A supplier of construction kits to schools and hobbyists needs a tracked robot chassis that children can build, drive and rebuild. Pupils will steer it round a classroom, over books and door sills, with a load of their own bolted on top. It must drive forward and back and turn on the spot.

It goes out as loose parts. The builder has screwdrivers, a spanner, hex keys and a small vice, and must be able to replace any worn part. Other parts of the kit join it with M4 screws on a 9 mm square hole grid.

The supplier already has a wired handset with four AA cells, a fuse and one reversing lever per track. Letting go of a lever cuts its supply. Each of its two cables ends in a keyed, latching two-way plug of 2.5 mm pitch. The polarity of each lever can be set to suit.

The maker is a small plastics moulder with a bar lathe and a wire header. Its moulds take two side slides at most, and it has no assembly line.

| Need | Target or limit |
|---|---|
| Volume | 3,000 a year |
| Length × width × height | at most 360 × 230 × 130 mm |
| Mass without handset | at most 900 g |
| Payload on top | 0.5 kg |
| Step, with payload | 30 mm |
| Slope, with payload | 15° |
| Free speed on the level | at least 0.35 m/s |
| Ground clearance between the tracks | at least 14 mm |
| Supply | 6 V, at most 3 A per plug |
| Running life | 100 h, indoors, dusty floors |
| Cost ex works, with moulds spread over five years | €40 |

The designer's answer:

**Getting over the step**

1. *Raised nose.* A level track with a 37 mm front radius meets a 30 mm edge at acos(7/37) = 79°, nearly a wall. Even the largest wheel that fits under 130 mm meets it at acos(35/65) = 57°. So I add a third, smaller pair of wheels on arms that rise 29° from the front ground wheels. The track's front run then rises at 29° + asin((32.1 − 22.2)/107) = 34°. It is straight from about 8 to 68 mm above the floor, so the edge meets a ramp.

2. *Wheel places.* Drive and road axles are 162 mm apart, 18 grid steps. The nose axle lies 107 mm from the road axle. The tracks are 36 mm wide and 169 mm between centres.

**Pull, speed and motors**

3. *One motor per track.* A single motor would need clutches or a steering differential. Two 25 mm gearmotors fit tail to tail between the rails: each takes 55 mm with its tags, and there are 126 mm.

4. *Torque.* At the limits the robot weighs (0.9 + 0.5) × 9.81 = 13.7 N. The slope takes 13.7 × sin 15° = 3.55 N, or 1.8 N a track. The load stands under the wheels, so turning on the spot at a friction of 0.5 takes 0.5 × 13.7/2 × 162/√(162² + 169²) = 2.4 N a track. One wheel turn feeds 116/14 links of 25.6 mm, or 212 mm, an effective radius of 33.8 mm. The slope therefore needs 0.06 N m a motor, and the turn 0.08. The chosen motor is rated 0.09 N m, which leaves a third for track friction on the slope but a tenth in the turn; its heating there is to be tested. It runs at 120 rpm unloaded, or 0.42 m/s, and stalls at 2.2 A, within the plug's 3 A.

5. *Worst track load.* Stall gives 0.35/0.0338 = 10.4 N. With 2.6 N of pretension, a run carries 13 N. In reverse both runs at the nose are tight, and push its wheel back along the arm with 13 × (cos 5° + cos 20°) = 25 N.

**A track from moulded links**

6. *Links.* A rubber band lies outside our trade and can't be mended. Moulded PP links on steel pins can be changed singly; 28 make a loop.

7. *Fine teeth.* A coarse sprocket whose teeth enter windows would weaken each link. I put a rack of 1.6 mm pitch on the inner face, which leaves the plate whole. Stiff links wrap a wheel as a polygon and seat at their middles, so a wheel must turn a whole number of teeth per link: 14 of 116 on the large wheels, 13 of 78 at the nose. Only the six middle teeth are full height, so the wheel crosses each hinge out of mesh. The price is a mesh only 1.2 mm deep, which needs a tensioned track.

8. *Take-up.* Each nose arm slides 2 mm each way in slots, which takes up 2 × (cos 5° + cos 20°) = 3.9 mm of track. At 0.25 N m an M4 screw clamps with 0.25/(0.2 × 0.004) = 310 N. Two screws at a friction of 0.2 hold about 125 N against the 25 N when new; their loss as the ABS creeps is to be tested. A sprung tensioner would add parts and cost.

**A frame on the kit's grid**

9. *Strips, not a tub.* A one-piece tub needs a large mould and can't be rebuilt. Flat ABS strips, 27 mm wide for three rows of holes, do the same work. Rails, arms, cross beams and nose beam are 3.5 mm thick; the splice plates between rail and arm are 3 mm. All are symmetrical through their thickness, so one mould serves left and right.

10. *Stress.* The nose force acts 16.5 mm outside the middle of the splice plate. If the plate took the whole couple, 25 × 16.5 = 413 N mm on 20.6 mm³ at a row of holes gives 20 MPa. Arm and rail are weakest at a square bearing hole, where 9.6 mm of width leaves 19 mm³: at most 25 × 19.75/19 = 26 MPa. ABS yields near 40 MPa, but these sums leave out notches and fatigue. The square holes' sharp corners need radii, which aren't in the model yet, and then a test under repeated stalls. The full payload in the middle of one cross beam gives 4.9 × 99/4/28 = 4 MPa.

11. *One bracket, eight places.* The same ABS box joins rails to cross beams and carries the inner bearings at road and nose wheels. This saves moulds, which the cost aim demands.

**Wheels and bearings**

12. *Paired discs.* Two acetal discs clamp a hub between them. One disc mould makes both halves, and neither half needs an undercut.

13. *Idlers.* Each is pressed on a 4 mm stainless axle, which turns in two acetal plugs. At the nose, rated reverse pull loads the wheel with (2.7 + 2.6) × 1.94 = 10 N, and the outer plug with 21 N. Over 4 × 7 mm that is 0.75 MPa; at 0.035 m/s it gives 0.03 MPa·m/s, against about 0.1 for dry acetal. Ball bearings would add cost that this load doesn't call for.

14. *Drive wheel.* It sits on the motor shaft, with no outer bearing. A track pull of 15.6 N and half the weight, 6.9 N, make 17 N, 19 mm beyond the motor's boss: 17 × 19/6.28 = 51 MPa in the 4 mm shaft. A steel insert takes the set screw, so no plastic lies in the clamp.

**How each family is made**

- Strips, brackets: ABS, moulded. The strips draft both ways from their middle plane; the bracket uses both permitted slides.
- Discs, hubs, bearing plugs: acetal, moulded. The drive hub is moulded over its insert.
- Links: PP, moulded, 168,000 a year; two slides core the pin bores.
- Inserts, collars: turned from steel and brass bar, then cross-drilled and tapped.
- Axles: stainless rod, knurled at one end, with milled flats.
- Pins: headed from stainless wire.
- Bought: gearmotors, screws, nuts, nylon spacers, sockets and cable ties. The screws have a nylon locking patch, because liquid thread lock cracks ABS.

**Leads**

The four 24 AWG leads pass under a tie on the lower rear beam to two sockets tied inside the left rail. None crosses a joint. The motors face apart, so the handset's right lever must be wired the other way round.

**Building and servicing it**

1. Join splice plate, road bracket, bearing plugs and arm to each rail, with the arm's screws snug; add the cross brackets and motor.
2. Join both sides with four cross beams, square the frame and tighten.
3. Screw the nose beam to its brackets on the bench, slide the brackets between the arms, and fit their bearing plugs and screws.
4. Tie in sockets and leads.
5. Assemble the wheels; press axles into the idler hubs in the vice. Fit the wheels, then set the collars and set screws.
6. Pin each chain in a jig, which has to come with the kit and isn't in the model yet, lay it round the wheels with the arms back, and close it with one pin.
7. Pull the nose beam forward with 10 N on a spring balance, also to be supplied, and tighten the arms' four screws.

Once its wheel is off, a motor comes out inward: its shaft needs 12 mm, and the two motors' tags are 16 mm apart. A link's pin is driven out from the frame's side, with a thin drift that the kit must add.

**Check against the brief**

| Target | Verdict |
|---|---|
| Volume | not shown: machine hours for 168,000 links and as many pins have to be worked out |
| Size | met: 322 × 205 × 118 mm with the arms fully out, of 360 × 230 × 130 |
| Mass | estimated 700 g; to be tested by weighing |
| Payload | beams strong enough, at 4 MPa; the motors' bearings under it to be tested |
| 30 mm step | to be tested; grip of PP on the edge decides |
| 15° slope | to be tested: a third of the rated torque is left for track friction, and grip is unknown |
| Speed | to be tested: 0.42 m/s with the motors unloaded; the target leaves 0.06 N m a motor for track friction |
| Clearance | to be tested: 16 mm under the screw ends between pins, but only about 15 mm with the estimated wheel flex |
| Supply | met: 6 V, 2.2 A per plug at stall, of 3 A |
| M4 grid | met on rails, arms and cross beams: 4.2 mm holes at 9 mm |
| 100 h life | to be tested |
| Cost | not costed: twelve moulds and the bought parts have to be priced; the shared bracket, plain bearings and unsupported motor shaft serve it |

Weak spots that stay open:

- The overhung wheels give about 1 mm under load. I estimate that a slack track then jumps teeth in reverse from 4 to 5 N, so the last assembly step matters. A tensioned one must be tested at a stall's 10.4 N; if it jumps, the drive wheel needs an outer bearing.
- One sleeve bearing in each motor carries the drive wheel and is likely to wear first; if it fails before 100 h, that outer bearing is needed too.
- The chassis rises and falls 2.5 mm at each link. The supplier has yet to say if its loads bear that.
- Only gear friction holds it on a slope, and nothing is sealed against dust. If it rolls back at 15°, ask the supplier for levers that short a released motor, which slows the roll but doesn't hold it; if dust cuts its life, add seals.

design.py (build123d, millimetres) builds the pieces and their assembly, and ends with product, the parts list, where each made piece names the folder of its shop programs. Its other words: bodies: what moves as one, the first standing still; joins: how the copies of a body hold; joints: a tree, each at 0 in the pose drawn; loops: pins that close a linkage; couples: gears, screws, belts and cables; rolls: how it runs on the floor; cables: drawn only; order: each copy with the way it comes from, and how far; show: about six seconds of the product at work; along: threaded on before the wire is fixed; carries: the load of its use; yearly: how many are made in a year; spec: the ratings, loads, sizes and flows of such a product; drives: what moves each axis; tools: tool points with their payload; tolerances: datums, sizes and fits that matter, by piece. Part 1 of 2:

FILE: design.py
"""Tracked robot chassis with a raised nose. x runs across, y forward from the drive axis, z up from the floor."""

import math

from build123d import *


# Perforated strips
GRID = 9
HOLE = 4.2
HOLE_CHAMFER = 0.3
SQUARE = 9
STRIP_W = 3 * GRID
STRIP_T = 3.5
STRIP_R = 3
STRIP_SHORT = 0.4  # a strip is this much shorter than its holes' pitches
EDGE_R = 0.5
DRAFT = 1
CORE_DRAFT = 0.6
RAIL_HOLES = 21
BEAM_HOLES = 14
ARM_HOLES = 11
SPLICE_HOLES = 7
SPLICE_T = 3
TAKE_UP = 2  # the arm slides so far each way in the splice plate's slots, for 3.9 of track each way
ARM_SET = -1  # how far off the grid the arm and the middle of its slots lie: there a new track just runs free at its tightest

# Box bracket
BRACKET_L = 3 * GRID
BRACKET_W = 27.7
BRACKET_T = 20
BRACKET_WEB = 2
BRACKET_INSIDE = 14.9  # at the web
BRACKET_PLATE = (BRACKET_T - BRACKET_INSIDE) / 2
BRACKET_SIDE_L = 2.5 * GRID
BRACKET_R = 3.5
BRACKET_RIB = (2.3, 17, 10.2)  # thickness, height and spacing of the two walls that bear the long screws' clamp
RIB_DRAFT = 0.5
NUT_TRAP = 7.1  # across the flats of a nut's hexagon pocket
NUT_WALL = 1.25
NUT_GRIP = (0.5, 6.7)  # radius of the crush ribs that keep the nut in it, and size between them

# Frame, in columns of the grid from the drive axis (rail) or the road wheel's axis (arm)
BEAM_COLUMNS = (4, 14)
ROAD_COLUMN = 18
SPLICE_COLUMNS = (3, 5)
NOSE_COLUMN = 12
NOSE_ANGLE = 29
RAIL_IN = BEAM_HOLES * GRID / 2
RAIL_OUT = RAIL_IN + STRIP_T
BRACKET_X = RAIL_IN - BRACKET_T / 2

# Track
WIDTH = 205
TRACK_W = 36
TRACK_X = (WIDTH - TRACK_W) / 2
LINK_PITCH = 25.6  # from pin to pin, with the track pulled taut
LINK_T = 3.2
KNUCKLE_R = 2.4  # also from the pin to the top of the tread
TONGUE_W = 17
FORK_W = 17.4
NOTCH = 3.4  # from a pin to the body of either link
LINK_CORNER = 1
TREAD_ROWS = 4
TREAD_START = -2.6
TREAD_BAR = 2.4
TREAD_DEPTH = 1.4  # between the knuckles
TREAD_RISE = 3
TREAD_INNER = (0.5, 8.3)
TREAD_OUTER = (9.5, 17.6)
HORN_IN = 9
HORN_PITCH = 9.6
HORN_H = 6.5
HORN_BASE = (2.2, 6.4)
HORN_TIP = (1.2, 3.2)
LINK_EJECTOR = (4, 14.5)  # diameter of the ejector pins' marks, and their distance from the middle
EJECTOR_DEPTH = 0.15
RACK_TEETH = 16
DRIVING_TEETH = 6  # in the middle of a link, where it seats on a wheel
RACK_LINE = 2.35  # from the pin to the rack's datum line
RIDGE_TOP = 1.9  # the teeth toward the hinges end here, so that a wheel crosses each hinge out of mesh
TOOTH_PITCH = LINK_PITCH / RACK_TEETH
MODULE = TOOTH_PITCH / math.pi
ADDENDUM = 1.2  # modules: long teeth on wheel and rack, 1.2 deep in mesh
PRESSURE_ANGLE = 20
TOOTH_THIN = 0.07  # off each tooth of wheel and rack, for backlash
PIN_D = 1.4
PIN_KNURL = (1.54, 4)  # diameter, and how far from the head's face it reaches
KNURL_LIMITS = (-0.02, 0.02)  # over its crests
PIN_HEAD = 2  # countersunk
PIN_POINT = (0.25, 0.6)  # how much the point takes off the radius, and its length
FORK_BORE = 1.44
FORK_LIMITS = (-0.04, 0.03)  # the widest bore still grips the thinnest knurl
TONGUE_BORE = 1.6  # a moulded running fit, cored from both ends
BORE_CHAMFER = 0.4  # leads the pin in, and seats its head
TONGUE_BACK = (TONGUE_BORE - PIN_D) / 2  # the tongue's bore lies so far short of the pitch: its play adds no length to the loop
LINK_BEND = (-115, 83)  # backward and inward, until two links meet; the nose wheel asks 60
LINKS = 28
WRAP = {"drive": 4, "nose": 3}  # links on a wheel, at most
GROUND_LINKS = 6

# Wheels; heights count from the wheel's middle plane. A link seats at its middle, every "step" teeth.
HUB_T = 3.5
SPOKE_TOP = 5.75
LARGE = dict(teeth=116, step=14, bore=52, boss=24, face=8.5, seat=SPOKE_TOP)
SMALL = dict(teeth=78, step=13, bore=34.6, boss=20, face=7.75, seat=SPOKE_TOP - 1.5)
DISC_BACK = 0.3
BAND_STEP = 0.35  # a large disc's teeth are so much lower in a band along its back
PEG = (1.8, 1.8)  # diameter, and depth in the twin's hole: the two pegs set a wheel's rows of teeth in line
PEG_HOLE = 1.75  # across the flats of a hexagon, which give to the peg and leave no play
PEG_PAD = 4
PEG_INSET = 0.4  # from the rim's bore: a disc that is turned the wrong way stands on the peg, and the wheel won't close
SPOKE_EJECTOR = (2.6, 21.5)  # diameter of the marks on a large disc's spokes, and their radius
BOSS_TOP = 6.25
SPOKE_ANGLE = 45
BOLT_R = GRID * math.sqrt(2)
SPOT_D = 8.4
SOCKET_RIM = (11.2, 0.4)
CORING = (1.4, 2.6)  # rib and depth of the pockets in a disc's back
RIM_GROOVE = (1.1, 6.5, 80)  # width, depth and angle of the four in a large rim's back
HUB_WAIST = 15
HUB_END_R = 4
HUB_SPIGOT = (8.85, 1.5)
HUB_BOSS_D = 7
HUB_NECK_D = 7.8
HUB_SLIP = (0.15, 9.5)  # play and depth of the neck's bore, which guides the axle in
HUB_SEAT = (0.1, 6.5)  # interference and length of the seat behind it, for the axle's knurl
HUB_MOUTH = (2, 10)  # length and angle of the lead-in
HUB_RELIEF = 0.3  # the bore beyond the seat
INSERT_D = 8.8  # the steel neck of a drive hub passes the inner disc's socket
INSERT_NOSE = (6.4, 1)  # it stops on the motor shaft's ring
INSERT_SHANK = 5  # knurled and grooved, and moulded into the hub
INSERT_GROOVE = (4, 1.3)
INSERT_BORE = (4.02, 10)  # reamed for the motor's 4 mm shaft
INSERT_DRILL = (3.8, 11)
INSERT_CHAMFER = 0.3
INSERT_SCREW = (3, 3, 5)  # ISO 4026 M3x3, and its distance from the nose
WHEEL_LAG = 0.12  # degrees: a large wheel lies toward one side of its backlash
WHEEL_ANGLES = {"drive": (174, 124), "road": (58, 286), "nose": (267, 95)}  # of the screw pair: left, right

# Axles and their bearings
SHAFT_D = 4
SHAFT_FLAT = 3.5
LEAD_IN = 0.4
PLUG_SHANK = 8.9
PLUG_RIB = (0.6, 9.1, 4)  # radius of the crush ribs, size over them, and their spacing
PLUG_L = 6
PLUG_FLANGE = (9.6, 1)  # it passes between the bracket's two nuts, however their corners stand
PLUG_BORE = 4.2
END_PLAY = 0.2  # at each end
COLLAR_D = 9
COLLAR_BORE = 4.1
COLLAR_L = 5
COLLAR_CHAMFER = 0.3
COLLAR_SCREW = (2.5, 3)  # ISO 4026 M2.5x3
AXLE_L = 50
AXLE_IN = 36.5
AXLE_KNURL = 6
SPACER_D = 7
SPACER_L = SPLICE_T
COLLAR_X = RAIL_IN - BRACKET_T - PLUG_FLANGE[1] - END_PLAY
NECK_X = RAIL_OUT + SPLICE_T + PLUG_FLANGE[1] + END_PLAY
AXLE_FLATS = (COLLAR_X - AXLE_IN - 1, AXLE_IN + AXLE_L - NECK_X)  # lengths at the collar and in the hub

# Screws and nuts
SCREW_D = 4
PAN_HEAD = (7, 2.6)  # JIS B1111 M4
FLAT_HEAD = (7.5, 1.5)
HEX_HEAD = 2.8  # ISO 4017 M4, with a captive ISO 7089 washer
WASHER = (9, 0.8)
MOTOR_SCREW = (3, 8, 5.6, 2.4)  # ISO 7045 M3x8
NUT_AF = 7  # ISO 4032 M4
NUT_H = 3.2

GEARBOX_D = 25
GEARBOX_L = 20
GEARBOX_SEAM = 14.3
GEARBOX_WALL = 0.5
GEARBOX_PLATES = (5, 3)
GEARBOX_POSTS = (4, 9.5, (205, 275))  # diameter, radius, angles
MOTOR_HOLES = 17
MOTOR_CLEAR = 3.4
MOTOR_BOSS = (7, 2.5)
MOTOR_PILOT = 7.2
MOTOR_SHAFT_L = 12
MOTOR_FLAT_L = 8
MOTOR_RING = (6, 0.5)
CAN_D = 24.4
CAN_L = 30.8
CAN_WALL = 0.8
TAIL = -GEARBOX_L - CAN_L
TAIL_BOSS = (6.4, 2.4)
TAIL_HOLES = (1.5, 6.4, 67)  # diameter, radius, angle
TAG = (0.4, 1.8, 4)
TAG_R = 9.3
MOTOR_TURN = {-1: 0, 1: 180}  # about its axis: the left motor's plus tag lies forward, the right one's to the rear
GEAR_MODULE = 0.4
GEAR_SHIFT = 0.4
MOTOR_PINION, GEAR_WHEEL, GEAR_PINION, OUTPUT_WHEEL = 12, 22, 10, 24
GEAR_WIDTHS = (1.4, 1.6, 1.8, 2, 2.2)  # of the five stages, from the motor on
GEAR_GAP = 0.5
GEARS = len(GEAR_WIDTHS) - 1
GEAR_PIN = (1.6, 2.8)
GEAR_START = -28
GEAR_PLAY = 0.05
GEAR_LEVELS = [GEARBOX_PLATES[1] - GEARBOX_L + sum(GEAR_WIDTHS[:k]) + (k + 1) * GEAR_GAP for k in range(GEARS + 1)]
GEAR_R = GEAR_MODULE * (MOTOR_PINION + GEAR_WHEEL) / 2
GEAR_TURN = 2 * math.degrees(math.asin(GEAR_MODULE * (GEAR_PINION + GEAR_WHEEL) / 4 / GEAR_R))
ROTOR_SHAFT = 2
ROTOR_D = 17
ROTOR_L = 13
ROTOR_Z = -GEARBOX_L - 12.5
ROTOR_TOOTH = 2.4
COIL = (3.4, 2, 4.8)  # length along the tooth, thickness, radius of its middle
MAGNET = (17.6, 16)
COMMUTATOR = (4, 5)
HOLDER_T = 2
RPM = 120
RATED_TORQUE = 0.09  # N m
STALL_TORQUE = 0.35
PAYLOAD = 0.5

# Each motor's leads end in a socket of the JST SM kind, tied to the inside of the left rail
SOCKET = (7.3, 6, 17)
SOCKET_MOUTH = (5.6, 4.2, 8)
SOCKET_KEY = (1.4, 0.5)
SOCKET_CATCH = (2.4, 1, 2)
SOCKET_COLLAR = (0.8, 1)  # a rib each side of the tie: height and width
SOCKET_PITCH = 2.5
SOCKET_COLUMN = 7
SOCKET_TIE = 6  # from the socket's foot to the tie
WIRE_D = 1.2
WIRE_HOLE = (1.5, 4)
TIE = (2.5, 1)  # cable ties: width and thickness
TIE_HEAD = (4.5, 3.5)
TIE_R = 0.5
TIE_PULL = 1.65  # it is drawn so far from the middle of each hole
LEAD_TIE_X = -3 * GRID

SIDES = {-1: "left", 1: "right"}


def polar(radius, angle):
    return Vector(radius * math.cos(math.radians(angle)), radius * math.sin(math.radians(angle)))


def heading(vector):
    return math.degrees(math.atan2(vector.Y, vector.X))


def slope(angle):
    return math.tan(math.radians(angle))


def link_angle(wheel):
    """How far a wheel turns for one link."""
    return 360 * wheel["step"] / wheel["teeth"]


def seat_radius(wheel):
    """From a wheel's axis to the pin line of a link that is seated on it."""
    return LINK_PITCH / 2 / slope(link_angle(wheel) / 2)


def pin_radius(wheel):
    return math.hypot(seat_radius(wheel), LINK_PITCH / 2)


def tip_radius(wheel):
    return seat_radius(wheel) - RACK_LINE + ADDENDUM * MODULE


def gear_outline(teeth, module, shift, thin, addendum=1, dedendum=1.25):
    """An involute spur gear with a tooth on +x."""
    pitch_r = teeth * module / 2
    base_r = pitch_r * math.cos(math.radians(PRESSURE_ANGLE))
    tip_r, root_r = pitch_r + module * (addendum + shift), pitch_r - module * (dedendum - shift)

    def involute(radius):
        angle = math.acos(min(base_r / radius, 1))
        return math.tan(angle) - angle

    def half(radius):
        return math.degrees((module * (math.pi / 2 + 2 * shift * slope(PRESSURE_ANGLE)) - thin) / 2 / pitch_r + involute(pitch_r) - involute(radius))

    radii = (root_r, (max(root_r, base_r) + tip_r) / 2, tip_r)
    edges = []
    for k in range(teeth):
        rise, fall = ([polar(r, 360 * k / teeth + way * half(r)) for r in radii] for way in (-1, 1))
        following = polar(root_r, 360 * (k + 1) / teeth - half(root_r))
        edges += [Edge.make_three_point_arc(*rise), Edge.make_line(rise[2], fall[2]), Edge.make_three_point_arc(*fall[::-1]), Edge.make_line(fall[0], following)]
    return Face(Wire(edges))


def flatted(diameter, over_flat):
    """The section of a D shaft, its flat toward +y."""
    with BuildSketch() as section:
        Circle(diameter / 2)
        with Locations((0, over_flat - diameter / 2)):
            Rectangle(diameter, diameter, align=(Align.CENTER, Align.MIN), mode=Mode.SUBTRACT)
    return section.sketch


def sector(inner, outer, angle):
    """A ring sector about +x."""
    with BuildSketch() as shape:
        with BuildLine():
            far = ThreePointArc(polar(outer, -angle / 2), (outer, 0), polar(outer, angle / 2))
            near = ThreePointArc(polar(inner, angle / 2), (inner, 0), polar(inner, -angle / 2))
            Line(far @ 1, near @ 0)
            Line(near @ 1, far @ 0)
        make_face()
    return shape.sketch


UP = (Align.CENTER, Align.CENTER, Align.MIN)
DOWN = (Align.CENTER, Align.CENTER, Align.MAX)


# Frame


def strip_blank(holes, thickness, longer=0):
    """A strip along x, drafted both ways from its middle plane. longer: at its +x end."""
    with BuildPart() as blank:
        with BuildSketch():
            with Locations((longer / 2, 0)):
                RectangleRounded(holes * GRID - STRIP_SHORT + longer, STRIP_W, STRIP_R)
        extrude(amount=thickness / 2, taper=DRAFT)
        fillet(blank.edges().group_by(Axis.Z)[-1], EDGE_R)
        mirror(about=Plane.XY)
    return blank.part


def grid_holes(holes, without=()):
    """Hole centres of a strip, less the (column, row) pairs named."""
    return [((column - (holes - 1) / 2) * GRID, row * GRID) for column in range(holes) for row in (-1, 0, 1) if (column, row) not in without]


def mouths(part, diameter):
    """The edges of all round holes of that size."""
    return part.edges().filter_by(GeomType.CIRCLE).filter_by(lambda edge: edge.is_closed and abs(2 * edge.radius - diameter) < 0.01)


def plain_strip(holes):
    with BuildPart() as strip:
        add(strip_blank(holes, STRIP_T))
        with BuildSketch():
            with Locations(grid_holes(holes)):
                Circle(HOLE / 2)
            with GridLocations((holes - 3) * GRID, 0, 2, 1):
                Rectangle(SQUARE, SQUARE)
        extrude(amount=STRIP_T, both=True, mode=Mode.SUBTRACT)
        chamfer(mouths(strip, HOLE), HOLE_CHAMFER)
    return strip.part


def make_cross_beam():
    return plain_strip(BEAM_HOLES)


def make_nose_arm():
    return plain_strip(ARM_HOLES)


def make_side_rail():
    axle = ROAD_COLUMN * GRID / 2
    with BuildPart() as rail:
        add(strip_blank(RAIL_HOLES, STRIP_T))
        with BuildSketch():
            with Locations(grid_holes(RAIL_HOLES, without=[(0, 0), (2, 0)])):
                Circle(HOLE / 2)
            with Locations((axle, 0)):
                Rectangle(SQUARE, SQUARE)
            with Locations((-axle, 0)):  # seat for the 25 mm gearmotor's face
                Circle(MOTOR_PILOT / 2)
                with GridLocations(MOTOR_HOLES, 0, 2, 1):
                    Circle(MOTOR_CLEAR / 2)
        extrude(amount=STRIP_T, both=True, mode=Mode.SUBTRACT)
        chamfer(mouths(rail, HOLE) + mouths(rail, MOTOR_PILOT), HOLE_CHAMFER)
    return rail.part


def make_nose_beam():
    with BuildPart() as beam:
        add(strip_blank(BEAM_HOLES, STRIP_T))
        with BuildSketch():
            with GridLocations(GRID, GRID, BEAM_HOLES - 4, 3):
                Circle(HOLE / 2)
            with GridLocations(2 * BRACKET_X, GRID, 2, 3):  # over the brackets' webs
                Circle(HOLE / 2)
        extrude(amount=STRIP_T, both=True, mode=Mode.SUBTRACT)
        chamfer(mouths(beam, HOLE), HOLE_CHAMFER)
    return beam.part


SPLICE_AXLE = (SPLICE_HOLES - 3) / 2 * GRID


def make_splice_plate():
    with BuildPart() as plate:
        add(strip_blank(SPLICE_HOLES, SPLICE_T, TAKE_UP))
        with BuildSketch():
            with Locations(grid_holes(SPLICE_HOLES, without=[(column, row) for column in range(3) for row in (-1, 0, 1)])):
                Circle(HOLE / 2)
            with Locations(Location((-SPLICE_AXLE, 0), -NOSE_ANGLE)):  # the turned pattern sets the arm's slope
                Rectangle(SQUARE, SQUARE)
                with GridLocations(0, 2 * GRID, 1, 2):
                    Circle(HOLE / 2)
            with Locations([(column * GRID + ARM_SET - SPLICE_AXLE, 0) for column in SPLICE_COLUMNS]):
                SlotCenterToCenter(2 * TAKE_UP, HOLE)
        extrude(amount=SPLICE_T, both=True, mode=Mode.SUBTRACT)
        chamfer(mouths(plate, HOLE), HOLE_CHAMFER)
    return plate.part


def bracket_plate_holes():
    """The holes of a bracket's two plates, in its x and z."""
    with BuildSketch() as holes:
        with Locations((0, 1.5 * GRID)):
            Rectangle(SQUARE, SQUARE)
        with Locations([(row * GRID, column * GRID) for row in (-1, 0, 1) for column in (1.5, 2.5)]):
            Circle(HOLE / 2)
    return holes.sketch


def nut_pocket():
    """A hexagon wall on z = 0 with its flats toward x, a lead-in, and three crush ribs."""
    radius, between = NUT_GRIP
    with BuildPart() as pocket:
        with BuildSketch():
            RegularPolygon(NUT_TRAP / 2 + NUT_WALL, 6, major_radius=False, rotation=90)
            RegularPolygon(NUT_TRAP / 2, 6, major_radius=False, rotation=90, mode=Mode.SUBTRACT)
        extrude(amount=NUT_H, taper=RIB_DRAFT)
        chamfer(pocket.faces().sort_by(Axis.Z)[-1].inner_wires()[0].edges(), LEAD_IN)
        with PolarLocations(between / 2 + radius, 3):
            Cylinder(radius, NUT_H - 2 * LEAD_IN, align=UP)
    return pocket.part


def make_box_bracket():
    """The web lies on z = 0, the two plates face y, and the box opens toward +z."""
    widest = BRACKET_W / 2 + BRACKET_SIDE_L * slope(CORE_DRAFT)
    tip = widest - (BRACKET_L - BRACKET_SIDE_L) * slope(DRAFT)
    half = [(BRACKET_W / 2, 0), (widest, BRACKET_SIDE_L), (tip, BRACKET_L)]
    with BuildPart() as bracket:
        with BuildSketch(Plane.XZ) as outline:
            Polygon(*half, *[(-x, z) for x, z in half[::-1]], align=None)
            fillet(outline.vertices().group_by(Axis.Y)[-1], BRACKET_R)
            fillet(outline.vertices().group_by(Axis.Y)[0], EDGE_R)
        extrude(amount=BRACKET_T / 2, both=True)
        with BuildSketch(Plane.XY.offset(BRACKET_WEB)):
            RectangleRounded(2 * GRID + NUT_TRAP, BRACKET_INSIDE, 0.3)
        extrude(amount=BRACKET_SIDE_L - BRACKET_WEB, taper=-CORE_DRAFT, mode=Mode.SUBTRACT)
        with BuildSketch(Plane.XY.offset(BRACKET_SIDE_L)):
            Rectangle(2 * BRACKET_W, BRACKET_INSIDE + 2 * (BRACKET_SIDE_L - BRACKET_WEB) * slope(CORE_DRAFT))
        extrude(amount=GRID, taper=-CORE_DRAFT, mode=Mode.SUBTRACT)
        with BuildSketch(Plane.XZ):
            add(bracket_plate_holes())
        extrude(amount=BRACKET_T, both=True, mode=Mode.SUBTRACT)
        thickness, height, spacing = BRACKET_RIB
        with BuildSketch(Plane.XY.offset(BRACKET_WEB)):
            with GridLocations(spacing, 0, 2, 1):
                Rectangle(thickness, BRACKET_INSIDE + 1)
            with PolarLocations(GRID, 2):  # they guide the nuts to their pockets
                RegularPolygon(NUT_TRAP / 2, 6, major_radius=False, rotation=90, mode=Mode.SUBTRACT)
        extrude(amount=height - BRACKET_WEB, taper=RIB_DRAFT)
        with Locations((0, 0, 1.5 * GRID)):  # room for a bearing plug's shank
            with GridLocations(0, BRACKET_T - PLUG_L, 1, 2):
                Box(SQUARE, PLUG_L + 2 * END_PLAY, SQUARE, mode=Mode.SUBTRACT)
        with Locations((0, 0, BRACKET_WEB)):
            with PolarLocations(GRID, 2):
                add(nut_pocket())
        with GridLocations(GRID, 0, 3, 1):
            Cylinder(HOLE / 2, BRACKET_WEB, align=UP, mode=Mode.SUBTRACT)
    return bracket.part


def make_bearing_plug():
    """The flange stands on z = 0; the ribs of the square shank are pressed into a strip or bracket."""
    with BuildPart() as plug:
        with BuildSketch():
            RectangleRounded(PLUG_FLANGE[0], PLUG_FLANGE[0], 1)
        extrude(amount=PLUG_FLANGE[1])
        with BuildSketch():
            RectangleRounded(PLUG_SHANK, PLUG_SHANK, 1.5)
        extrude(amount=-PLUG_L)
        chamfer(plug.edges().group_by(Axis.Z)[0], LEAD_IN)
        radius, over, spacing = PLUG_RIB
        with BuildSketch():
            with PolarLocations(over / 2 - radius, 4):
                with GridLocations(0, spacing, 1, 2):
                    Circle(radius)
        extrude(amount=1 - PLUG_L, taper=DRAFT)
        Hole(PLUG_BORE / 2)
        chamfer(mouths(plug, PLUG_BORE), LEAD_IN)
    return plug.part


# Wheels


def gear_disc(wheel):
    """Half a wheel. Two of them lie back to back on a hub; the screws pass the holes on x, and the peg of each enters the other's hole on y."""
    shift = (seat_radius(wheel) - RACK_LINE) / MODULE - wheel["teeth"] / 2
    web, rim_r, boss_r = HUB_T / 2, wheel["bore"] / 2, wheel["boss"] / 2
    rib, depth = CORING
    back, peg_r = Plane.XY.offset(DISC_BACK), rim_r - PEG_INSET
    with BuildPart() as disc:
        with BuildSketch(back):
            Circle(rim_r + rib)
            Circle(rim_r, mode=Mode.SUBTRACT)
        extrude(amount=wheel["face"] - DISC_BACK)
        with BuildSketch(Plane.XY.offset(web)):
            Circle(rim_r)
        extrude(amount=wheel["face"], taper=-DRAFT, mode=Mode.SUBTRACT)
        with BuildSketch(Plane.XY.offset(web)):
            with PolarLocations(0, 4):
                add(sector(boss_r - 1, rim_r + 1, SPOKE_ANGLE))
        extrude(amount=SPOKE_TOP - web, taper=DRAFT)
        with BuildSketch(Plane.XY.offset(web)):
            Circle(boss_r)
        extrude(amount=BOSS_TOP - web, taper=DRAFT)
        with BuildSketch(Plane.XY.offset(BOSS_TOP)):
            Rectangle(SOCKET_RIM[0], SOCKET_RIM[0], rotation=45)
        extrude(amount=SOCKET_RIM[1])
        with BuildSketch(Plane.XY.offset(web)):
            Rectangle(SQUARE, SQUARE, rotation=45)
        extrude(amount=BOSS_TOP, taper=-DRAFT, mode=Mode.SUBTRACT)
        with PolarLocations(BOLT_R, 4):
            Hole(HOLE / 2)
        with Locations((0, 0, SPOKE_TOP)):
            with PolarLocations(BOLT_R, 2):
                Cylinder(SPOT_D / 2, 1, align=UP, mode=Mode.SUBTRACT)
        if wheel is SMALL:  # sunk seats hold the nuts, and keep the screws' tips clear of the guide horns
            with BuildSketch(Plane.XY.offset(wheel["seat"])):
                with PolarLocations(BOLT_R, 2):
                    RegularPolygon(NUT_TRAP / 2, 6, major_radius=False, rotation=90)
            extrude(amount=BOSS_TOP, mode=Mode.SUBTRACT)
        with BuildSketch(Plane.XY.offset(web)):
            Circle(boss_r - rib)
            RectangleRounded(SQUARE + 2 * rib, SQUARE + 2 * rib, 1.5 * rib, rotation=45, mode=Mode.SUBTRACT)
            with PolarLocations(BOLT_R, 4):
                Circle(HOLE / 2 + rib, mode=Mode.SUBTRACT)
            if wheel is LARGE:
                with PolarLocations(0, 4):
                    add(sector(BOLT_R + SPOT_D / 2, rim_r - 0.5, SPOKE_ANGLE - 8))
        extrude(amount=depth, mode=Mode.SUBTRACT)
        with BuildSketch(back):
            with GridLocations(0, 2 * peg_r, 1, 2):
                Circle(PEG_PAD / 2)
        extrude(amount=web + depth - DISC_BACK)
        with BuildSketch(back):
            with Locations((0, peg_r)):
                Circle(PEG[0] / 2)
        extrude(amount=-2 * DISC_BACK - PEG[1])
        chamfer(disc.edges().group_by(Axis.Z)[0], HOLE_CHAMFER)
        with BuildSketch(back):
            with Locations((0, -peg_r)):
                RegularPolygon(PEG_HOLE / 2, 6, major_radius=False, rotation=90)
        extrude(amount=PEG[1] + LEAD_IN, mode=Mode.SUBTRACT)
        with Locations((0, -peg_r, DISC_BACK)):
            Cone(PEG_HOLE / 2 + LEAD_IN, 0, PEG_HOLE / 2 + LEAD_IN, align=UP, mode=Mode.SUBTRACT)
        if wheel is LARGE:
            with Locations((0, 0, SPOKE_TOP)):
                with PolarLocations(SPOKE_EJECTOR[1], 4):
                    Cylinder(SPOKE_EJECTOR[0] / 2, 2 * EJECTOR_DEPTH, mode=Mode.SUBTRACT)
        with BuildSketch(back):
            add(gear_outline(wheel["teeth"], MODULE, shift, TOOTH_THIN, ADDENDUM, ADDENDUM + 0.25))
            Circle(rim_r + rib, mode=Mode.SUBTRACT)
        extrude(amount=wheel["face"] - DISC_BACK)
        if wheel is LARGE:
            with BuildSketch(back):
                Circle(tip_radius(wheel) + 1)
                Circle(tip_radius(wheel) - BAND_STEP, mode=Mode.SUBTRACT)
            extrude(amount=web - DISC_BACK, mode=Mode.SUBTRACT)
            with BuildSketch(back):
                with PolarLocations(0, 4, start_angle=45):
                    add(sector(rim_r + RIM_GROOVE[0], rim_r + 2 * RIM_GROOVE[0], RIM_GROOVE[2]))
            extrude(amount=RIM_GROOVE[1], taper=CORE_DRAFT, mode=Mode.SUBTRACT)
    return disc.part


def make_large_disc():
    return gear_disc(LARGE)


def make_small_disc():
    return gear_disc(SMALL)


HUB_NECK = TRACK_X - NECK_X
HUB_SEAT_END = HUB_SLIP[1] + HUB_SEAT[1] - HUB_NECK
SPIGOT_TOP = HUB_T / 2 + HUB_SPIGOT[1]
INSERT_START = RAIL_IN + MOTOR_BOSS[1] + GEAR_PLAY + MOTOR_RING[1] - TRACK_X
INSERT_NECK = -SPIGOT_TOP - INSERT_START
INSERT_L = SPIGOT_TOP - INSERT_START


def hub_blank():
    """A lozenge between the discs, with a square spigot for each and a boss outside."""
    with BuildPart() as hub:
        with BuildSketch():
            Circle(HUB_WAIST / 2)
            with PolarLocations(BOLT_R, 2):
                Circle(HUB_END_R)
            lean = math.degrees(math.acos((HUB_WAIST / 2 - HUB_END_R) / BOLT_R))
            a, b = polar(HUB_WAIST / 2, lean), polar(HUB_END_R, lean) + (BOLT_R, 0)
            Polygon((b.X, b.Y), (a.X, a.Y), (-a.X, a.Y), (-b.X, b.Y), (-b.X, -b.Y), (-a.X, -a.Y), (a.X, -a.Y), (b.X, -b.Y), align=None)
        extrude(amount=HUB_T / 2, both=True)
        with BuildSketch():
            RectangleRounded(HUB_SPIGOT[0], HUB_SPIGOT[0], 0.5, rotation=45)
        extrude(amount=SPIGOT_TOP, both=True)
        chamfer(hub.edges().group_by(Axis.Z)[0] + hub.edges().group_by(Axis.Z)[-1], 0.3)
        with BuildSketch(Plane.XY.offset(SPIGOT_TOP)):
            Circle(HUB_BOSS_D / 2)
            with Locations((HUB_BOSS_D / 2, 0)):
                SlotOverall(3.4, 1.6)
        extrude(amount=BOSS_TOP - SPIGOT_TOP)
        with PolarLocations(BOLT_R, 2):
            Hole(HOLE / 2)
    return hub.part


def make_wheel_hub():
    """For road and nose wheels: a neck toward the frame, and a seat into which the axle is pressed."""
    with BuildPart() as hub:
        add(hub_blank())
        with BuildSketch(Plane.XY.offset(-SPIGOT_TOP)):
            Circle(HUB_NECK_D / 2)
        extrude(amount=SPIGOT_TOP - HUB_NECK, taper=DRAFT)
        with BuildSketch(Plane.XY.offset(HUB_MOUTH[0] - HUB_NECK)) as slip:  # for a 4 mm D shaft, 3.5 over the flat
            add(flatted(SHAFT_D + HUB_SLIP[0], SHAFT_FLAT + HUB_SLIP[0]))
        extrude(amount=HUB_SLIP[1] - HUB_MOUTH[0], mode=Mode.SUBTRACT)
        extrude(slip.sketch, amount=-HUB_MOUTH[0], taper=-HUB_MOUTH[1], mode=Mode.SUBTRACT)
        with BuildSketch(Plane.XY.offset(HUB_SEAT_END)):
            add(flatted(SHAFT_D - HUB_SEAT[0], SHAFT_FLAT - HUB_SEAT[0] / 2))
        extrude(amount=-HUB_SEAT[1], mode=Mode.SUBTRACT)
        with BuildSketch(Plane.XY.offset(HUB_SEAT_END)):
            add(flatted(SHAFT_D + HUB_RELIEF, SHAFT_FLAT + HUB_RELIEF))
        extrude(amount=BOSS_TOP - HUB_SEAT_END, taper=-CORE_DRAFT, mode=Mode.SUBTRACT)
    return hub.part


def insert_blank():
    """The outside of a drive hub's insert, from its nose on z = 0."""
    with BuildPart() as blank:
        with Locations((0, 0, INSERT_NOSE[1])):
            Cylinder(INSERT_D / 2, INSERT_NECK - INSERT_NOSE[1], align=UP)
        chamfer(blank.edges().group_by(Axis.Z)[0], INSERT_CHAMFER)
        Cylinder(INSERT_NOSE[0] / 2, INSERT_NOSE[1], align=UP)
        Cylinder(INSERT_SHANK / 2, INSERT_L, align=UP)
        with BuildSketch(Plane.XY.offset(-INSERT_START)):
            Circle(INSERT_SHANK / 2)
            Circle(INSERT_GROOVE[0] / 2, mode=Mode.SUBTRACT)
        extrude(amount=INSERT_GROOVE[1] / 2, both=True, mode=Mode.SUBTRACT)
    return blank.part


def make_hub_insert():
    """It slides on the motor's shaft, and is tapped toward +y for the set screw: steel bears on steel all round."""
    bore_r, drill_r = INSERT_BORE[0] / 2, INSERT_DRILL[0] / 2
    with BuildPart() as insert:
        add(insert_blank())
        with BuildSketch(Plane.XZ):
            Polygon((0, 0), (bore_r + INSERT_CHAMFER, 0), (bore_r, INSERT_CHAMFER), (bore_r, INSERT_BORE[1]), (drill_r, INSERT_BORE[1]),
                    (drill_r, INSERT_DRILL[1]), (0, INSERT_DRILL[1] + drill_r * slope(20)), align=None)
        revolve(axis=Axis.Z, mode=Mode.SUBTRACT)
        with Locations(Location((0, 0, INSERT_SCREW[2]), (-90, 0, 0))):
            Cylinder(INSERT_SCREW[0] / 2, INSERT_D, align=UP, mode=Mode.SUBTRACT)
    return insert.part


def make_drive_hub():
    """Moulded over the insert's shank. Outside it has the same boss and D hole as the other hubs."""
    with BuildPart() as hub:
        add(hub_blank())
        with Locations((0, 0, INSERT_START)):
            add(insert_blank(), mode=Mode.SUBTRACT)
        with BuildSketch(Plane.XY.offset(SPIGOT_TOP)):
            add(flatted(SHAFT_D + HUB_RELIEF, SHAFT_FLAT + HUB_RELIEF))
        extrude(amount=BOSS_TOP - SPIGOT_TOP, taper=-CORE_DRAFT, mode=Mode.SUBTRACT)
    return hub.part


def make_axle():
    """From the collar's end on z = 0, with a flat for the set screw and one for the hub. The hub's end is knurled."""
    with BuildPart() as axle:
        Cylinder(SHAFT_D / 2, AXLE_L, align=UP)
        chamfer(axle.edges().filter_by(GeomType.CIRCLE), LEAD_IN)
        for start, length in ((0, AXLE_FLATS[0]), (AXLE_L - AXLE_FLATS[1], AXLE_FLATS[1])):
            with Locations((0, SHAFT_FLAT, start)):
                Box(SHAFT_D, SHAFT_D, length, align=UP, mode=Mode.SUBTRACT)
    return axle.part


def make_collar():
    """A ring on z = 0, tapped toward +y."""
    with BuildPart() as collar:
        Cylinder(COLLAR_D / 2, COLLAR_L, align=UP)
        chamfer(collar.edges().filter_by(GeomType.CIRCLE), COLLAR_CHAMFER)
        Hole(COLLAR_BORE / 2)
        with Locations(Location((0, 0, COLLAR_L / 2), (-90, 0, 0))):
            Cylinder(COLLAR_SCREW[0] / 2, COLLAR_D, align=UP, mode=Mode.SUBTRACT)
    return collar.part


# Track


def link_plan():
    """A link from above: the fork's pin lies on y = 0, the tongue's one pitch further."""
    with BuildSketch() as plan:
        with Locations((0, -KNUCKLE_R - LINK_CORNER)):
            RectangleRounded(TRACK_W, LINK_PITCH - NOTCH + KNUCKLE_R + LINK_CORNER, LINK_CORNER, align=(Align.CENTER, Align.MIN))
        with Locations((0, LINK_PITCH)):
            Rectangle(TONGUE_W, 4 * NOTCH)
        with Locations((0, NOTCH)):
            Rectangle(FORK_W, 4 * NOTCH, align=(Align.CENTER, Align.MAX), mode=Mode.SUBTRACT)
    return plan.sketch


def guide_horn():
    """Stands on z = 0, with its guiding face on x = 0."""
    tip_r = HORN_TIP[1] / 2
    with BuildPart() as horn:
        with BuildSketch(Plane.YZ):
            with BuildLine():
                shoulder = polar(tip_r, 18) + (0, HORN_H - tip_r)
                crown = ThreePointArc(shoulder, (0, HORN_H), (-shoulder.X, shoulder.Y))
                Polyline(crown @ 1, (-HORN_BASE[1] / 2, 0), (HORN_BASE[1] / 2, 0), crown @ 0)
            make_face()
        extrude(amount=HORN_BASE[0])
        lean = (HORN_BASE[0] - HORN_TIP[0]) / 2
        with BuildSketch(Plane.XZ):
            Polygon((0, 0), (HORN_BASE[0], 0), (HORN_BASE[0] - lean, HORN_H + 0.1), (lean, HORN_H + 0.1), align=None)
        extrude(amount=HORN_BASE[1], both=True, mode=Mode.INTERSECT)
    return horn.part


def make_track_link():
    """Tread toward -z; rack and guide horns toward +z."""
    with BuildPart() as link:
        with BuildSketch():
            add(link_plan())
        extrude(amount=LINK_T / 2, both=True)
        with BuildSketch(Plane.YZ):
            with Locations((LINK_PITCH / 2, TREAD_DEPTH - KNUCKLE_R)):
                Trapezoid(LINK_PITCH - 1, 1, 30, align=(Align.CENTER, Align.MAX))
        extrude(amount=TRACK_W, both=True, mode=Mode.SUBTRACT)
        with BuildSketch():
            for row in range(TREAD_ROWS):
                for (near, far), low, high, first in ((TREAD_OUTER, TREAD_RISE, 0, 0), (TREAD_INNER, 0, TREAD_RISE, 1)):
                    y = TREAD_START + (row + first) * LINK_PITCH / TREAD_ROWS
                    Polygon((near, y + low), (far, y + high), (far, y + high + TREAD_BAR), (near, y + low + TREAD_BAR), align=None)
            mirror(about=Plane.YZ)
        extrude(amount=-LINK_T)
        with BuildSketch(Plane.YZ):
            SlotCenterPoint((LINK_PITCH / 2, 0), (LINK_PITCH, 0), 2 * KNUCKLE_R)
        extrude(amount=TRACK_W, both=True, mode=Mode.INTERSECT)
        root_w = TOOTH_PITCH / 2 - TOOTH_THIN + 2 * (RACK_LINE - LINK_T / 2) * slope(PRESSURE_ANGLE)
        with BuildSketch(Plane.YZ):
            for k in range(2, RACK_TEETH + 1):
                top = RACK_LINE + ADDENDUM * MODULE if abs(2 * k + 1 - RACK_TEETH) < DRIVING_TEETH else RIDGE_TOP
                with Locations(((k + 0.5) * TOOTH_PITCH, LINK_T / 2)):
                    Trapezoid(root_w, top - LINK_T / 2, 90 - PRESSURE_ANGLE, align=(Align.CENTER, Align.MIN))
        extrude(amount=TONGUE_W / 2, both=True)
        with Locations([Location((way * HORN_IN, (LINK_PITCH + k * HORN_PITCH) / 2, LINK_T / 2), (0, 0, 90 - 90 * way)) for way in (-1, 1) for k in (-1, 1)]):
            add(guide_horn())
        with Locations((0, LINK_PITCH / 2, LINK_T / 2)):
            with GridLocations(2 * LINK_EJECTOR[1], HORN_PITCH, 2, 2):
                Cylinder(LINK_EJECTOR[0] / 2, 2 * EJECTOR_DEPTH, mode=Mode.SUBTRACT)
        for bore, y, width in ((FORK_BORE, 0, TRACK_W), (TONGUE_BORE, LINK_PITCH - TONGUE_BACK, TONGUE_W)):
            with Locations([Location((way * width / 2, y, 0), (0, 90 * way, 0)) for way in (-1, 1)]):
                CounterSinkHole(bore / 2, bore / 2 + BORE_CHAMFER, width / 2, 90)
    return link.part


def pin_profile():
    """Radius and height, from the point on z = 0 to the head, whose cone lies in the chamfer of the fork's bore."""
    r, knurl_r, head_r = PIN_D / 2, PIN_KNURL[0] / 2, PIN_HEAD / 2
    knurl_from, cone_from = TRACK_W - PIN_KNURL[1], TRACK_W - BORE_CHAMFER - FORK_BORE / 2
    return [(0, 0), (r - PIN_POINT[0], 0), (r, PIN_POINT[1]), (r, knurl_from - HOLE_CHAMFER), (knurl_r, knurl_from),
            (knurl_r, cone_from + knurl_r), (head_r, cone_from + head_r), (head_r, TRACK_W), (0, TRACK_W)]


def make_track_pin():
    """The knurl under its head grips the outer ear of the fork."""
    with BuildPart() as pin:
        with BuildSketch(Plane.XZ):
            Polygon(*pin_profile(), align=None)
        revolve(axis=Axis.Z)
    return pin.part


# Bought: screws, nuts, spacers, sockets and ties


def make_screw(diameter, length, head_d, head_h, domed):
    """A cross-recessed machine screw."""
    with BuildPart() as screw:
        Cylinder(head_d / 2, head_h, align=UP)
        fillet(screw.edges().group_by(Axis.Z)[-1], head_h * (0.7 if domed else 0.3))
        Cylinder(diameter / 2, length, align=DOWN)
        chamfer(screw.edges().group_by(Axis.Z)[0], diameter / 8)
        for plane in (Plane.XZ, Plane.YZ):
            with BuildSketch(plane):
                with Locations((0, head_h)):
                    Trapezoid(1.1 * diameter, 0.5 * diameter, 52, rotation=180, align=(Align.CENTER, Align.MIN))
            extrude(amount=diameter / 9, both=True, mode=Mode.SUBTRACT)
    return screw.part


def make_hex_screw(length):
    """From the underside of its captive washer."""
    with BuildPart() as screw:
        Cylinder(SCREW_D / 2, length - WASHER[1], align=DOWN)
        chamfer(screw.edges().group_by(Axis.Z)[0], SCREW_D / 8)
        Cylinder(WASHER[0] / 2, WASHER[1], align=UP)
        with BuildSketch(Plane.XY.offset(WASHER[1])):
            RegularPolygon(NUT_AF / 2, 6, major_radius=False)
        extrude(amount=HEX_HEAD)
    return screw.part


def make_nut():
    with BuildPart() as nut:
        with BuildSketch():
            RegularPolygon(NUT_AF / 2, 6, major_radius=False)
        extrude(amount=NUT_H)
        with BuildSketch(Plane.XZ):
            Polygon((SCREW_D / 2, 0), (NUT_AF / 2 - 0.1, 0), (NUT_AF / 2 + 0.7, 0.5), (NUT_AF / 2 + 0.7, NUT_H - 0.5), (NUT_AF / 2 - 0.1, NUT_H), (SCREW_D / 2, NUT_H), align=None)
        revolve(axis=Axis.Z, mode=Mode.INTERSECT)
    return nut.part


def make_set_screw(diameter, length):
    with BuildPart() as screw:
        Cylinder(diameter / 2, length, align=DOWN)
        chamfer(screw.edges().group_by(Axis.Z)[0], 0.3)
        with BuildSketch():
            RegularPolygon(diameter / 4, 6, major_radius=False)
        extrude(amount=-1.2, mode=Mode.SUBTRACT)
    return screw.part


def make_spacer():
    with BuildPart() as spacer:
        Cylinder(SPACER_D / 2, SPACER_L, align=UP)
        Hole(HOLE / 2)
    return spacer.part


def make_motor_socket():
    """Its back lies on y = 0, the leads enter its foot on z = 0, and its keyed mouth looks up."""
    width, depth, length = SOCKET
    with BuildPart() as socket:
        with BuildSketch():
            RectangleRounded(width, depth, TIE_R, align=(Align.CENTER, Align.MIN))
        extrude(amount=length)
        with Locations([(0, depth, SOCKET_TIE + way * (TIE_HEAD[0] + SOCKET_COLLAR[1]) / 2) for way in (-1, 1)]):
            Box(width - 2 * TIE_R, 2 * SOCKET_COLLAR[0], SOCKET_COLLAR[1])
        with Locations((0, depth, length - SOCKET_CATCH[2])):
            Box(SOCKET_CATCH[0], 2 * SOCKET_CATCH[1], SOCKET_CATCH[2], align=DOWN)
        with BuildSketch(Plane.XY.offset(length)):
            with Locations((0, depth / 2)):
                Rectangle(*SOCKET_MOUTH[:2])
                with GridLocations(SOCKET_PITCH, 0, 2, 1):
                    Rectangle(0.7, 0.7, mode=Mode.SUBTRACT)
            with Locations((0, (depth - SOCKET_MOUTH[1]) / 2)):
                Rectangle(SOCKET_KEY[0], 2 * SOCKET_KEY[1], mode=Mode.SUBTRACT)
        extrude(amount=-SOCKET_MOUTH[2], mode=Mode.SUBTRACT)
        with Locations((0, depth / 2)):
            with GridLocations(SOCKET_PITCH, 0, 2, 1):
                Cylinder(WIRE_HOLE[0] / 2, WIRE_HOLE[1], align=UP, mode=Mode.SUBTRACT)
    return socket.part


def make_tie(holes_apart, bundle):
    """A cable tie through two holes of a strip whose face lies on y = 0, drawn tight round a bundle of that height."""
    inside = (holes_apart - 2 * TIE_PULL, STRIP_T + bundle)
    with BuildPart() as tie:
        with BuildSketch():
            with Locations((0, (bundle - STRIP_T) / 2)):
                RectangleRounded(inside[0] + 2 * TIE[1], inside[1] + 2 * TIE[1], TIE_R + TIE[1])
                RectangleRounded(*inside, TIE_R, mode=Mode.SUBTRACT)
        extrude(amount=TIE[0] / 2, both=True)
        with Locations((0, bundle + TIE_HEAD[1] / 2)):
            Box(TIE_HEAD[0], TIE_HEAD[1], TIE_HEAD[0])
    return tie.part


# Bought: the gearmotor. All its parts but the double gears count from the mounting face, with the shaft along +z.

GEAR_AXES = [polar(GEAR_R, GEAR_START + k * GEAR_TURN) for k in range(GEARS)]


def make_gearbox_frame():
    """Two plates, joined by posts, with the gears' pins between them."""
    front, rear = GEARBOX_PLATES
    post_d, post_r, post_angles = GEARBOX_POSTS
    inner_r = GEARBOX_D / 2 - GEARBOX_WALL
    with BuildPart() as frame:
        with Locations((0, 0, -GEARBOX_L)):
            Cylinder(GEARBOX_D / 2, GEARBOX_L - GEARBOX_SEAM, align=UP)
        chamfer(frame.edges().filter_by(GeomType.CIRCLE), 0.3)
        Cylinder(inner_r, GEARBOX_L, align=DOWN)
        with Locations((0, 0, -front)):
            Cylinder(inner_r, GEARBOX_L - front - rear, align=DOWN, mode=Mode.SUBTRACT)
        with Locations([polar(post_r, angle) for angle in post_angles]):
            Cylinder(post_d / 2, GEARBOX_L, align=DOWN)
        for k, axis in enumerate(GEAR_AXES):
            with Locations(axis):
                Cylinder(GEAR_PIN[1] / 2, GEARBOX_L, align=DOWN)
            with BuildSketch(Plane.XY.offset(GEAR_LEVELS[k] - GEAR_PLAY)):
                with Locations(axis):
                    Circle(GEAR_PIN[1] / 2)
                    Circle(GEAR_PIN[0] / 2, mode=Mode.SUBTRACT)
            extrude(amount=GEAR_WIDTHS[k] + GEAR_GAP + GEAR_WIDTHS[k + 1] + 2 * GEAR_PLAY, mode=Mode.SUBTRACT)
        Cylinder(MOTOR_BOSS[0] / 2, MOTOR_BOSS[1], align=UP)
        Hole((SHAFT_D + GEAR_PLAY) / 2)
        with Locations((0, 0, -GEARBOX_L)):
            Cylinder(TAIL_BOSS[0] / 2, rear, align=UP, mode=Mode.SUBTRACT)
        with GridLocations(MOTOR_HOLES, 0, 2, 1):
            Cylinder(MOTOR_SCREW[0] / 2, front, align=DOWN, mode=Mode.SUBTRACT)
    return frame.part


def make_gearbox_sleeve():
    with BuildPart() as sleeve:
        Cylinder(GEARBOX_D / 2, GEARBOX_SEAM, align=DOWN)
        chamfer(sleeve.edges().filter_by(GeomType.CIRCLE), 0.2)
        Hole(GEARBOX_D / 2 - GEARBOX_WALL)
    return sleeve.part


def make_gearbox_gear(stage):
    """The wheel of one stage with the pinion of the next."""
    with BuildPart() as gear:
        with BuildSketch():
            add(gear_outline(GEAR_WHEEL, GEAR_MODULE, -GEAR_SHIFT, 0.04))
        extrude(amount=GEAR_WIDTHS[stage])
        with BuildSketch():
            add(gear_outline(GEAR_PINION, GEAR_MODULE, GEAR_SHIFT, 0.02))
        extrude(amount=GEAR_WIDTHS[stage] + GEAR_GAP + GEAR_WIDTHS[stage + 1])
        Hole((GEAR_PIN[0] + GEAR_PLAY) / 2)
    return gear.part


def make_output_shaft():
    level = GEAR_LEVELS[-1]
    with BuildPart() as shaft:
        with BuildSketch(Plane.XY.offset(level)):
            add(gear_outline(OUTPUT_WHEEL, GEAR_MODULE, -GEAR_SHIFT, 0.04))
        extrude(amount=GEAR_WIDTHS[-1])
        with Locations((0, 0, level)):
            Cylinder(SHAFT_D / 2, MOTOR_SHAFT_L - level, align=UP)
            Cylinder(SHAFT_D / 2 + 1, -GEARBOX_PLATES[0] - GEAR_PLAY - level, align=UP)
        chamfer(shaft.edges().group_by(Axis.Z)[-1], LEAD_IN)
        with Locations((0, 0, MOTOR_BOSS[1] + GEAR_PLAY)):  # retaining ring
            Cylinder(MOTOR_RING[0] / 2, MOTOR_RING[1], align=UP)
        with Locations((0, SHAFT_FLAT, MOTOR_SHAFT_L - MOTOR_FLAT_L)):
            Box(SHAFT_D, SHAFT_D, MOTOR_SHAFT_L, align=UP, mode=Mode.SUBTRACT)
    return shaft.part


def make_motor_can():
    hole_d, hole_r, hole_angle = TAIL_HOLES
    cap = TAIL + 0.3
    with BuildPart() as can:
        with Locations((0, 0, TAIL)):
            Cylinder(CAN_D / 2, CAN_L, align=UP)
        fillet(can.edges().group_by(Axis.Z)[-1], 1)
        with Locations((0, 0, TAIL)):
            Cylinder(CAN_D / 2 - 0.6, cap - TAIL, align=UP, mode=Mode.SUBTRACT)
        with Locations((0, 0, cap)):
            Cylinder(TAIL_BOSS[0] / 2, TAIL_BOSS[1], align=DOWN)
        fillet(can.edges().group_by(Axis.Z)[0], 0.8)
        with Locations((0, 0, cap + CAN_WALL)):
            Cylinder(CAN_D / 2 - CAN_WALL, -GEARBOX_L - cap - 2 * CAN_WALL, align=UP, mode=Mode.SUBTRACT)
        with Locations((0, 0, -GEARBOX_L)):
            Cylinder(TAIL_BOSS[0] / 2, TAIL_BOSS[1], align=UP)
        with Locations((0, 0, TAIL - 1)):
            Cylinder((ROTOR_SHAFT + GEAR_PLAY) / 2, 2 * CAN_L, align=UP, mode=Mode.SUBTRACT)
        with BuildSketch(Plane.XY.offset(cap)):
            with PolarLocations(hole_r, 2, start_angle=hole_angle):
                Circle(hole_d / 2)
            with PolarLocations(0, 2):
                add(sector(3.7, 4.7, 50))
            with PolarLocations(TAG_R, 2):
                RectangleRounded(2.2, 3.2, 0.5)
        extrude(amount=CAN_WALL, mode=Mode.SUBTRACT)
        with BuildSketch(Plane.XY.offset(cap)):  # staking marks
            with Locations([polar(10, angle + way * 28) for angle in (0, 180) for way in (-1, 1)]):
                Circle(1)
        extrude(amount=0.3, mode=Mode.SUBTRACT)
    return can.part


def make_motor_magnet():
    with BuildPart() as magnet:
        with Locations((0, 0, ROTOR_Z)):
            Cylinder(CAN_D / 2 - CAN_WALL, MAGNET[1])
        Hole(MAGNET[0] / 2)
    return magnet.part


HOLDER_Z = TAIL + 0.3 + CAN_WALL
BRUSH_Z = HOLDER_Z + HOLDER_T + 1.5


def make_brush_holder():
    with BuildPart() as holder:
        with Locations((0, 0, HOLDER_Z)):
            Cylinder(CAN_D / 2 - CAN_WALL, HOLDER_T, align=UP)
            with PolarLocations(TAG_R, 2):
                Box(1.2, 2.6, CAN_WALL, align=DOWN)
        Hole(TAIL_BOSS[0] / 2)
        with PolarLocations(TAG_R, 2):
            Box(TAG[0], TAG[1], -4 * TAIL, mode=Mode.SUBTRACT)
    return holder.part


def make_motor_terminal():
    """A solder tag, and inside the can its brush leaf, which lies on the commutator."""
    reach = COMMUTATOR[0] / 2 + GEAR_PLAY
    with BuildPart() as terminal:
        with BuildSketch(Plane.YZ.offset(TAG_R)):
            with Locations((0, TAIL - TAG[2])):
                RectangleRounded(TAG[1], BRUSH_Z + 1 - TAIL + TAG[2], 0.5, align=(Align.CENTER, Align.MIN))
            with Locations((0, TAIL - TAG[2] + 1.1)):
                Circle(0.45, mode=Mode.SUBTRACT)
        extrude(amount=TAG[0] / 2, both=True)
        with BuildSketch(Plane.XY.offset(BRUSH_Z)):
            Polygon((TAG_R, 0.4), (TAG_R, 0.8), (2, reach + 0.4), (-1, reach + 0.4), (-1, reach), (2, reach), align=None)
        extrude(amount=0.5, both=True)
    return terminal.part


def make_motor_rotor():
    """Shaft, three-pole stack, commutator and pinion."""
    with BuildPart() as rotor:
        with BuildSketch(Plane.XY.offset(ROTOR_Z)):
            Circle(2.4)
            with PolarLocations(0, 3):
                Rectangle(ROTOR_D / 2 - 0.5, ROTOR_TOOTH, align=(Align.MIN, Align.CENTER))
                add(sector(ROTOR_D / 2 - 1, ROTOR_D / 2, 100))
        extrude(amount=ROTOR_L / 2, both=True)
        with Locations((0, 0, TAIL - 1 + GEAR_PLAY)):
            Cylinder(ROTOR_SHAFT / 2, GEAR_LEVELS[0] - TAIL + 1, align=UP)
        with Locations((0, 0, HOLDER_Z + HOLDER_T)):
            Cylinder(COMMUTATOR[0] / 2, COMMUTATOR[1], align=UP)
        with Locations((0, 0, -GEARBOX_L - CAN_WALL - GEAR_PLAY)):
            Cylinder(COMMUTATOR[0] / 2, 1, align=DOWN)
        with BuildSketch(Plane.XY.offset(GEAR_LEVELS[0])):
            add(gear_outline(MOTOR_PINION, GEAR_MODULE, GEAR_SHIFT, 0.02))
        extrude(amount=GEAR_WIDTHS[0])
    return rotor.part


def make_motor_coil():
    length, thickness, radius = COIL
    with BuildPart() as coil:
        with BuildSketch(Plane.YZ.offset(radius)):
            with Locations((0, ROTOR_Z)):
                RectangleRounded(ROTOR_TOOTH + 2 * thickness, ROTOR_L + 2 * thickness, thickness)
                Rectangle(ROTOR_TOOTH, ROTOR_L, mode=Mode.SUBTRACT)
        extrude(amount=length / 2, both=True)
    return coil.part


# The track's path, seen from the right: (y, z) from the drive axis

DRIVE = Vector(0, 0)
ROAD = Vector(ROAD_COLUMN * GRID, 0)
NOSE = ROAD + polar(NOSE_COLUMN * GRID + ARM_SET, NOSE_ANGLE)
AXLE_Z = pin_radius(LARGE) + KNUCKLE_R  # with a pin under the drive axis; the stiff links make the chassis sink 2.5 between pins

def wrapped(wheel, centre, angle, links):
    """The pins of links that are seated on a wheel, clockwise from that angle."""
    return [centre + polar(pin_radius(wheel), angle - k * link_angle(wheel)) for k in range(links + 1)]


def landing(start, links, wheel, centre):
    """The heading at which a straight run of links passes under a wheel and ends on its pin circle."""
    run, to_wheel = links * LINK_PITCH, centre - start
    aside = math.degrees(math.acos((run**2 + to_wheel.length**2 - pin_radius(wheel) ** 2) / (2 * run * to_wheel.length)))
    return heading(to_wheel) - math.copysign(aside, to_wheel.X)


def grazing(start, wheel, centre):
    """The heading at which a link lies on a wheel's seat, from below."""
    return heading(centre - start) - math.degrees(math.asin(seat_radius(wheel) / (centre - start).length))


def bend(before, pin, after):
    """How far the track turns inward at a pin."""
    return (heading(pin - before) - heading(after - pin) + 180) % 360 - 180


def sagging(start, end, links):
    """The pins from one point to another, on an arc of equal links."""
    low, high, chord = 0, 10, (end - start).length
    for _ in range(30):
        kink = (low + high) / 2
        span = LINK_PITCH * math.sin(math.radians(links * kink / 2)) / math.sin(math.radians(kink / 2))
        low, high = (kink, high) if span > chord else (low, kink)
    pins = [start]
    for k in range(links):
        pins.append(pins[-1] + polar(LINK_PITCH, heading(end - start) + (k - (links - 1) / 2) * kink))
    return pins


def lower_run(start):
    """The pins forward from one on the floor: round the road wheel, and up the ramp to the nose wheel."""
    pins = [start]
    while pins[-1].X + LINK_PITCH < ROAD.X:
        pins.append(pins[-1] + (LINK_PITCH, 0))
    pins.append(pins[-1] + polar(LINK_PITCH, landing(pins[-1], 1, LARGE, ROAD)))
    while True:
        links = round(math.sqrt((NOSE - pins[-1]).length ** 2 - seat_radius(SMALL) ** 2) / LINK_PITCH)
        rise = landing(pins[-1], links, SMALL, NOSE)
        if rise <= grazing(pins[-1], LARGE, ROAD) or (ROAD - pins[-1]).dot(polar(1, rise)) < 0:
            return pins + [pins[-1] + polar(k * LINK_PITCH, rise) for k in range(1, links + 1)]
        pins.append(pins[-1] + polar(LINK_PITCH, grazing(pins[-1], LARGE, ROAD)))


def track_pins(feed=0):
    """All pins when the track has run on by so many links: up round the drive wheel, forward over the top, back along the ground."""
    whole, part = divmod(feed, 1)
    lower = lower_run(Vector((1 - part) * LINK_PITCH, -pin_radius(LARGE)))[::-1]
    first = lower[-1] + polar(LINK_PITCH, landing(lower[-1], 1, LARGE, DRIVE))
    drive = wrapped(LARGE, DRIVE, heading(first), WRAP["drive"])
    nose = wrapped(SMALL, NOSE, heading(lower[0] - NOSE) + WRAP["nose"] * link_angle(SMALL), WRAP["nose"])
    while True:  # the top run lifts a link off a wheel rather than bend backward
        top = sagging(drive[-1], nose[0], LINKS + 2 - len(drive) - len(nose) - len(lower))
        if bend(drive[-2], *top[:2]) < 0:
            drive.pop()
        elif bend(top[-2], *nose[:2]) < 0:
            nose.pop(0)
        else:
            pins = drive[:-1] + top[:-1] + nose[:-1] + lower
            return pins[int(whole):] + pins[:int(whole)]


def bends(pins):
    return [bend(pins[k - 1], pins[k], pins[(k + 1) % LINKS]) for k in range(LINKS)]


def link_ways(pins):
    return [(after - pin).normalized() for pin, after in zip(pins, pins[1:] + pins[:1])]


PINS = track_pins()
LINK_WAYS = link_ways(PINS)
WHEELS = {"drive": (LARGE, DRIVE), "road": (LARGE, ROAD), "nose": (SMALL, NOSE)}


def in_mesh(name, pins, near):
    """The angle nearest to "near" at which a wheel's teeth lie in the gaps of the link that is closest to it."""
    wheel, centre = WHEELS[name]
    tooth = 360 / wheel["teeth"]
    pin, along = min(zip(pins, link_ways(pins)), key=lambda link: (link[0] + link[1] * LINK_PITCH / 2 - centre).length)
    meshing = heading(along) + 90 + (centre - pin).dot(along) / TOOTH_PITCH * tooth
    return meshing + round((near - meshing) / tooth) * tooth


def wheel_angle(name, side):
    return in_mesh(name, PINS, WHEEL_ANGLES[name][side > 0]) + (WHEEL_LAG if WHEELS[name][0] is LARGE else 0)


# Places: each copy with its piece, its job and its side

COPIES = []
GEAR_NAMES = ("First gear", "Second gear", "Third gear", "Fourth gear")
ALONG, ACROSS = polar(1, NOSE_ANGLE), polar(1, NOSE_ANGLE + 90)
FORWARD, UPWARD = Vector(1, 0), Vector(0, 1)


def way(direction):
    return Vector(0, direction.X, direction.Y)


def point(x, place):
    return Vector(x, place.X, place.Y + AXLE_Z)


def at(origin, z_dir, x_dir):
    return Location(Plane(origin, x_dir=x_dir, z_dir=z_dir))


def put(piece, job, side, *places):
    COPIES.extend((piece, job, side, place) for place in places)


def bolt(screw, job, side, seat, grip, spacing):
    """Two screws, spaced along the seat's x, with their nuts."""
    for k in (-1, 1):
        put(screw, job, side, seat * Pos(k * spacing / 2, 0, 0))
        put("Nut", job, side, seat * Location((k * spacing / 2, 0, -grip - NUT_H), (0, 0, 90)))


def set_screw(piece, length, job, side, middle):
    """On the flat of a shaft."""
    put(piece, job, side, middle * Location((0, SHAFT_FLAT - SHAFT_D / 2 + length, 0), (-90, 0, 0)))


def meshed(angle, teeth, line, other):
    """The angle of a gear that lies in direction "line" from one that stands at "angle"."""
    return line + 180 + 180 / other - (angle - line) * teeth / other


def lay_frame(side):
    out, right = Vector(side, 0, 0), Vector(1, 0, 0)
    strip_x = side * (RAIL_IN + STRIP_T / 2)
    put("Side rail", "rail", side, at(point(strip_x, ROAD / 2), right, way(FORWARD)))
    put("Splice plate", "splice", side, at(point(side * (RAIL_OUT + SPLICE_T / 2), ROAD + ALONG * SPLICE_AXLE), right, way(ALONG)))
    put("Nose arm", "arm", side, at(point(strip_x, NOSE - ALONG * (ARM_HOLES - 3) * GRID / 2), right, way(ALONG)))
    # The lower screw of the arm lies behind the road wheel, and has a hexagon head so that a spanner holds it
    for screw, column in zip(("Hexagon screw M4x12", "Pan screw M4x10"), SPLICE_COLUMNS):
        seat = at(point(side * (RAIL_OUT + SPLICE_T), ROAD + ALONG * (column * GRID + ARM_SET)), out, way(ALONG))
        put(screw, "splice", side, seat)
        put("Nut", "splice", side, seat * Location((0, 0, -SPLICE_T - STRIP_T - NUT_H), (0, 0, 90)))
    for column in BEAM_COLUMNS:
        middle = FORWARD * column * GRID
        put("Box bracket", "cross", side, at(point(side * RAIL_IN, middle), -out, way(FORWARD)))
        bolt("Pan screw M4x10", "cross", side, at(point(side * RAIL_OUT, middle), out, way(FORWARD)), STRIP_T + BRACKET_WEB, 2 * GRID)
        bolt("Flat screw M4x32", "beam", side, at(point(side * (RAIL_IN - 1.5 * GRID), middle + UPWARD * STRIP_W / 2), way(UPWARD), way(FORWARD)), STRIP_W, 2 * GRID)
    for job, axis, along, across, face in (("road", ROAD, FORWARD, UPWARD, RAIL_OUT + SPLICE_T), ("nose", NOSE, ALONG, ACROSS, RAIL_OUT)):
        put("Box bracket", job, side, at(point(side * BRACKET_X, axis + along * 1.5 * GRID), -way(along), way(across)))
        bolt("Pan screw M4x30", job, side, at(point(side * face, axis), out, way(across)), face - RAIL_IN + BRACKET_T, 2 * GRID)
        put("Bearing plug", job + " outer", side, at(point(side * face, axis), out, way(along)))
        put("Bearing plug", job + " inner", side, at(point(side * (RAIL_IN - BRACKET_T), axis), -out, way(along)))
    bolt("Pan screw M4x10", "nose beam", side, at(point(side * BRACKET_X, NOSE + ALONG * (1.5 * GRID + STRIP_T)), way(ALONG), way(ACROSS)), STRIP_T + BRACKET_WEB, 2 * GRID)
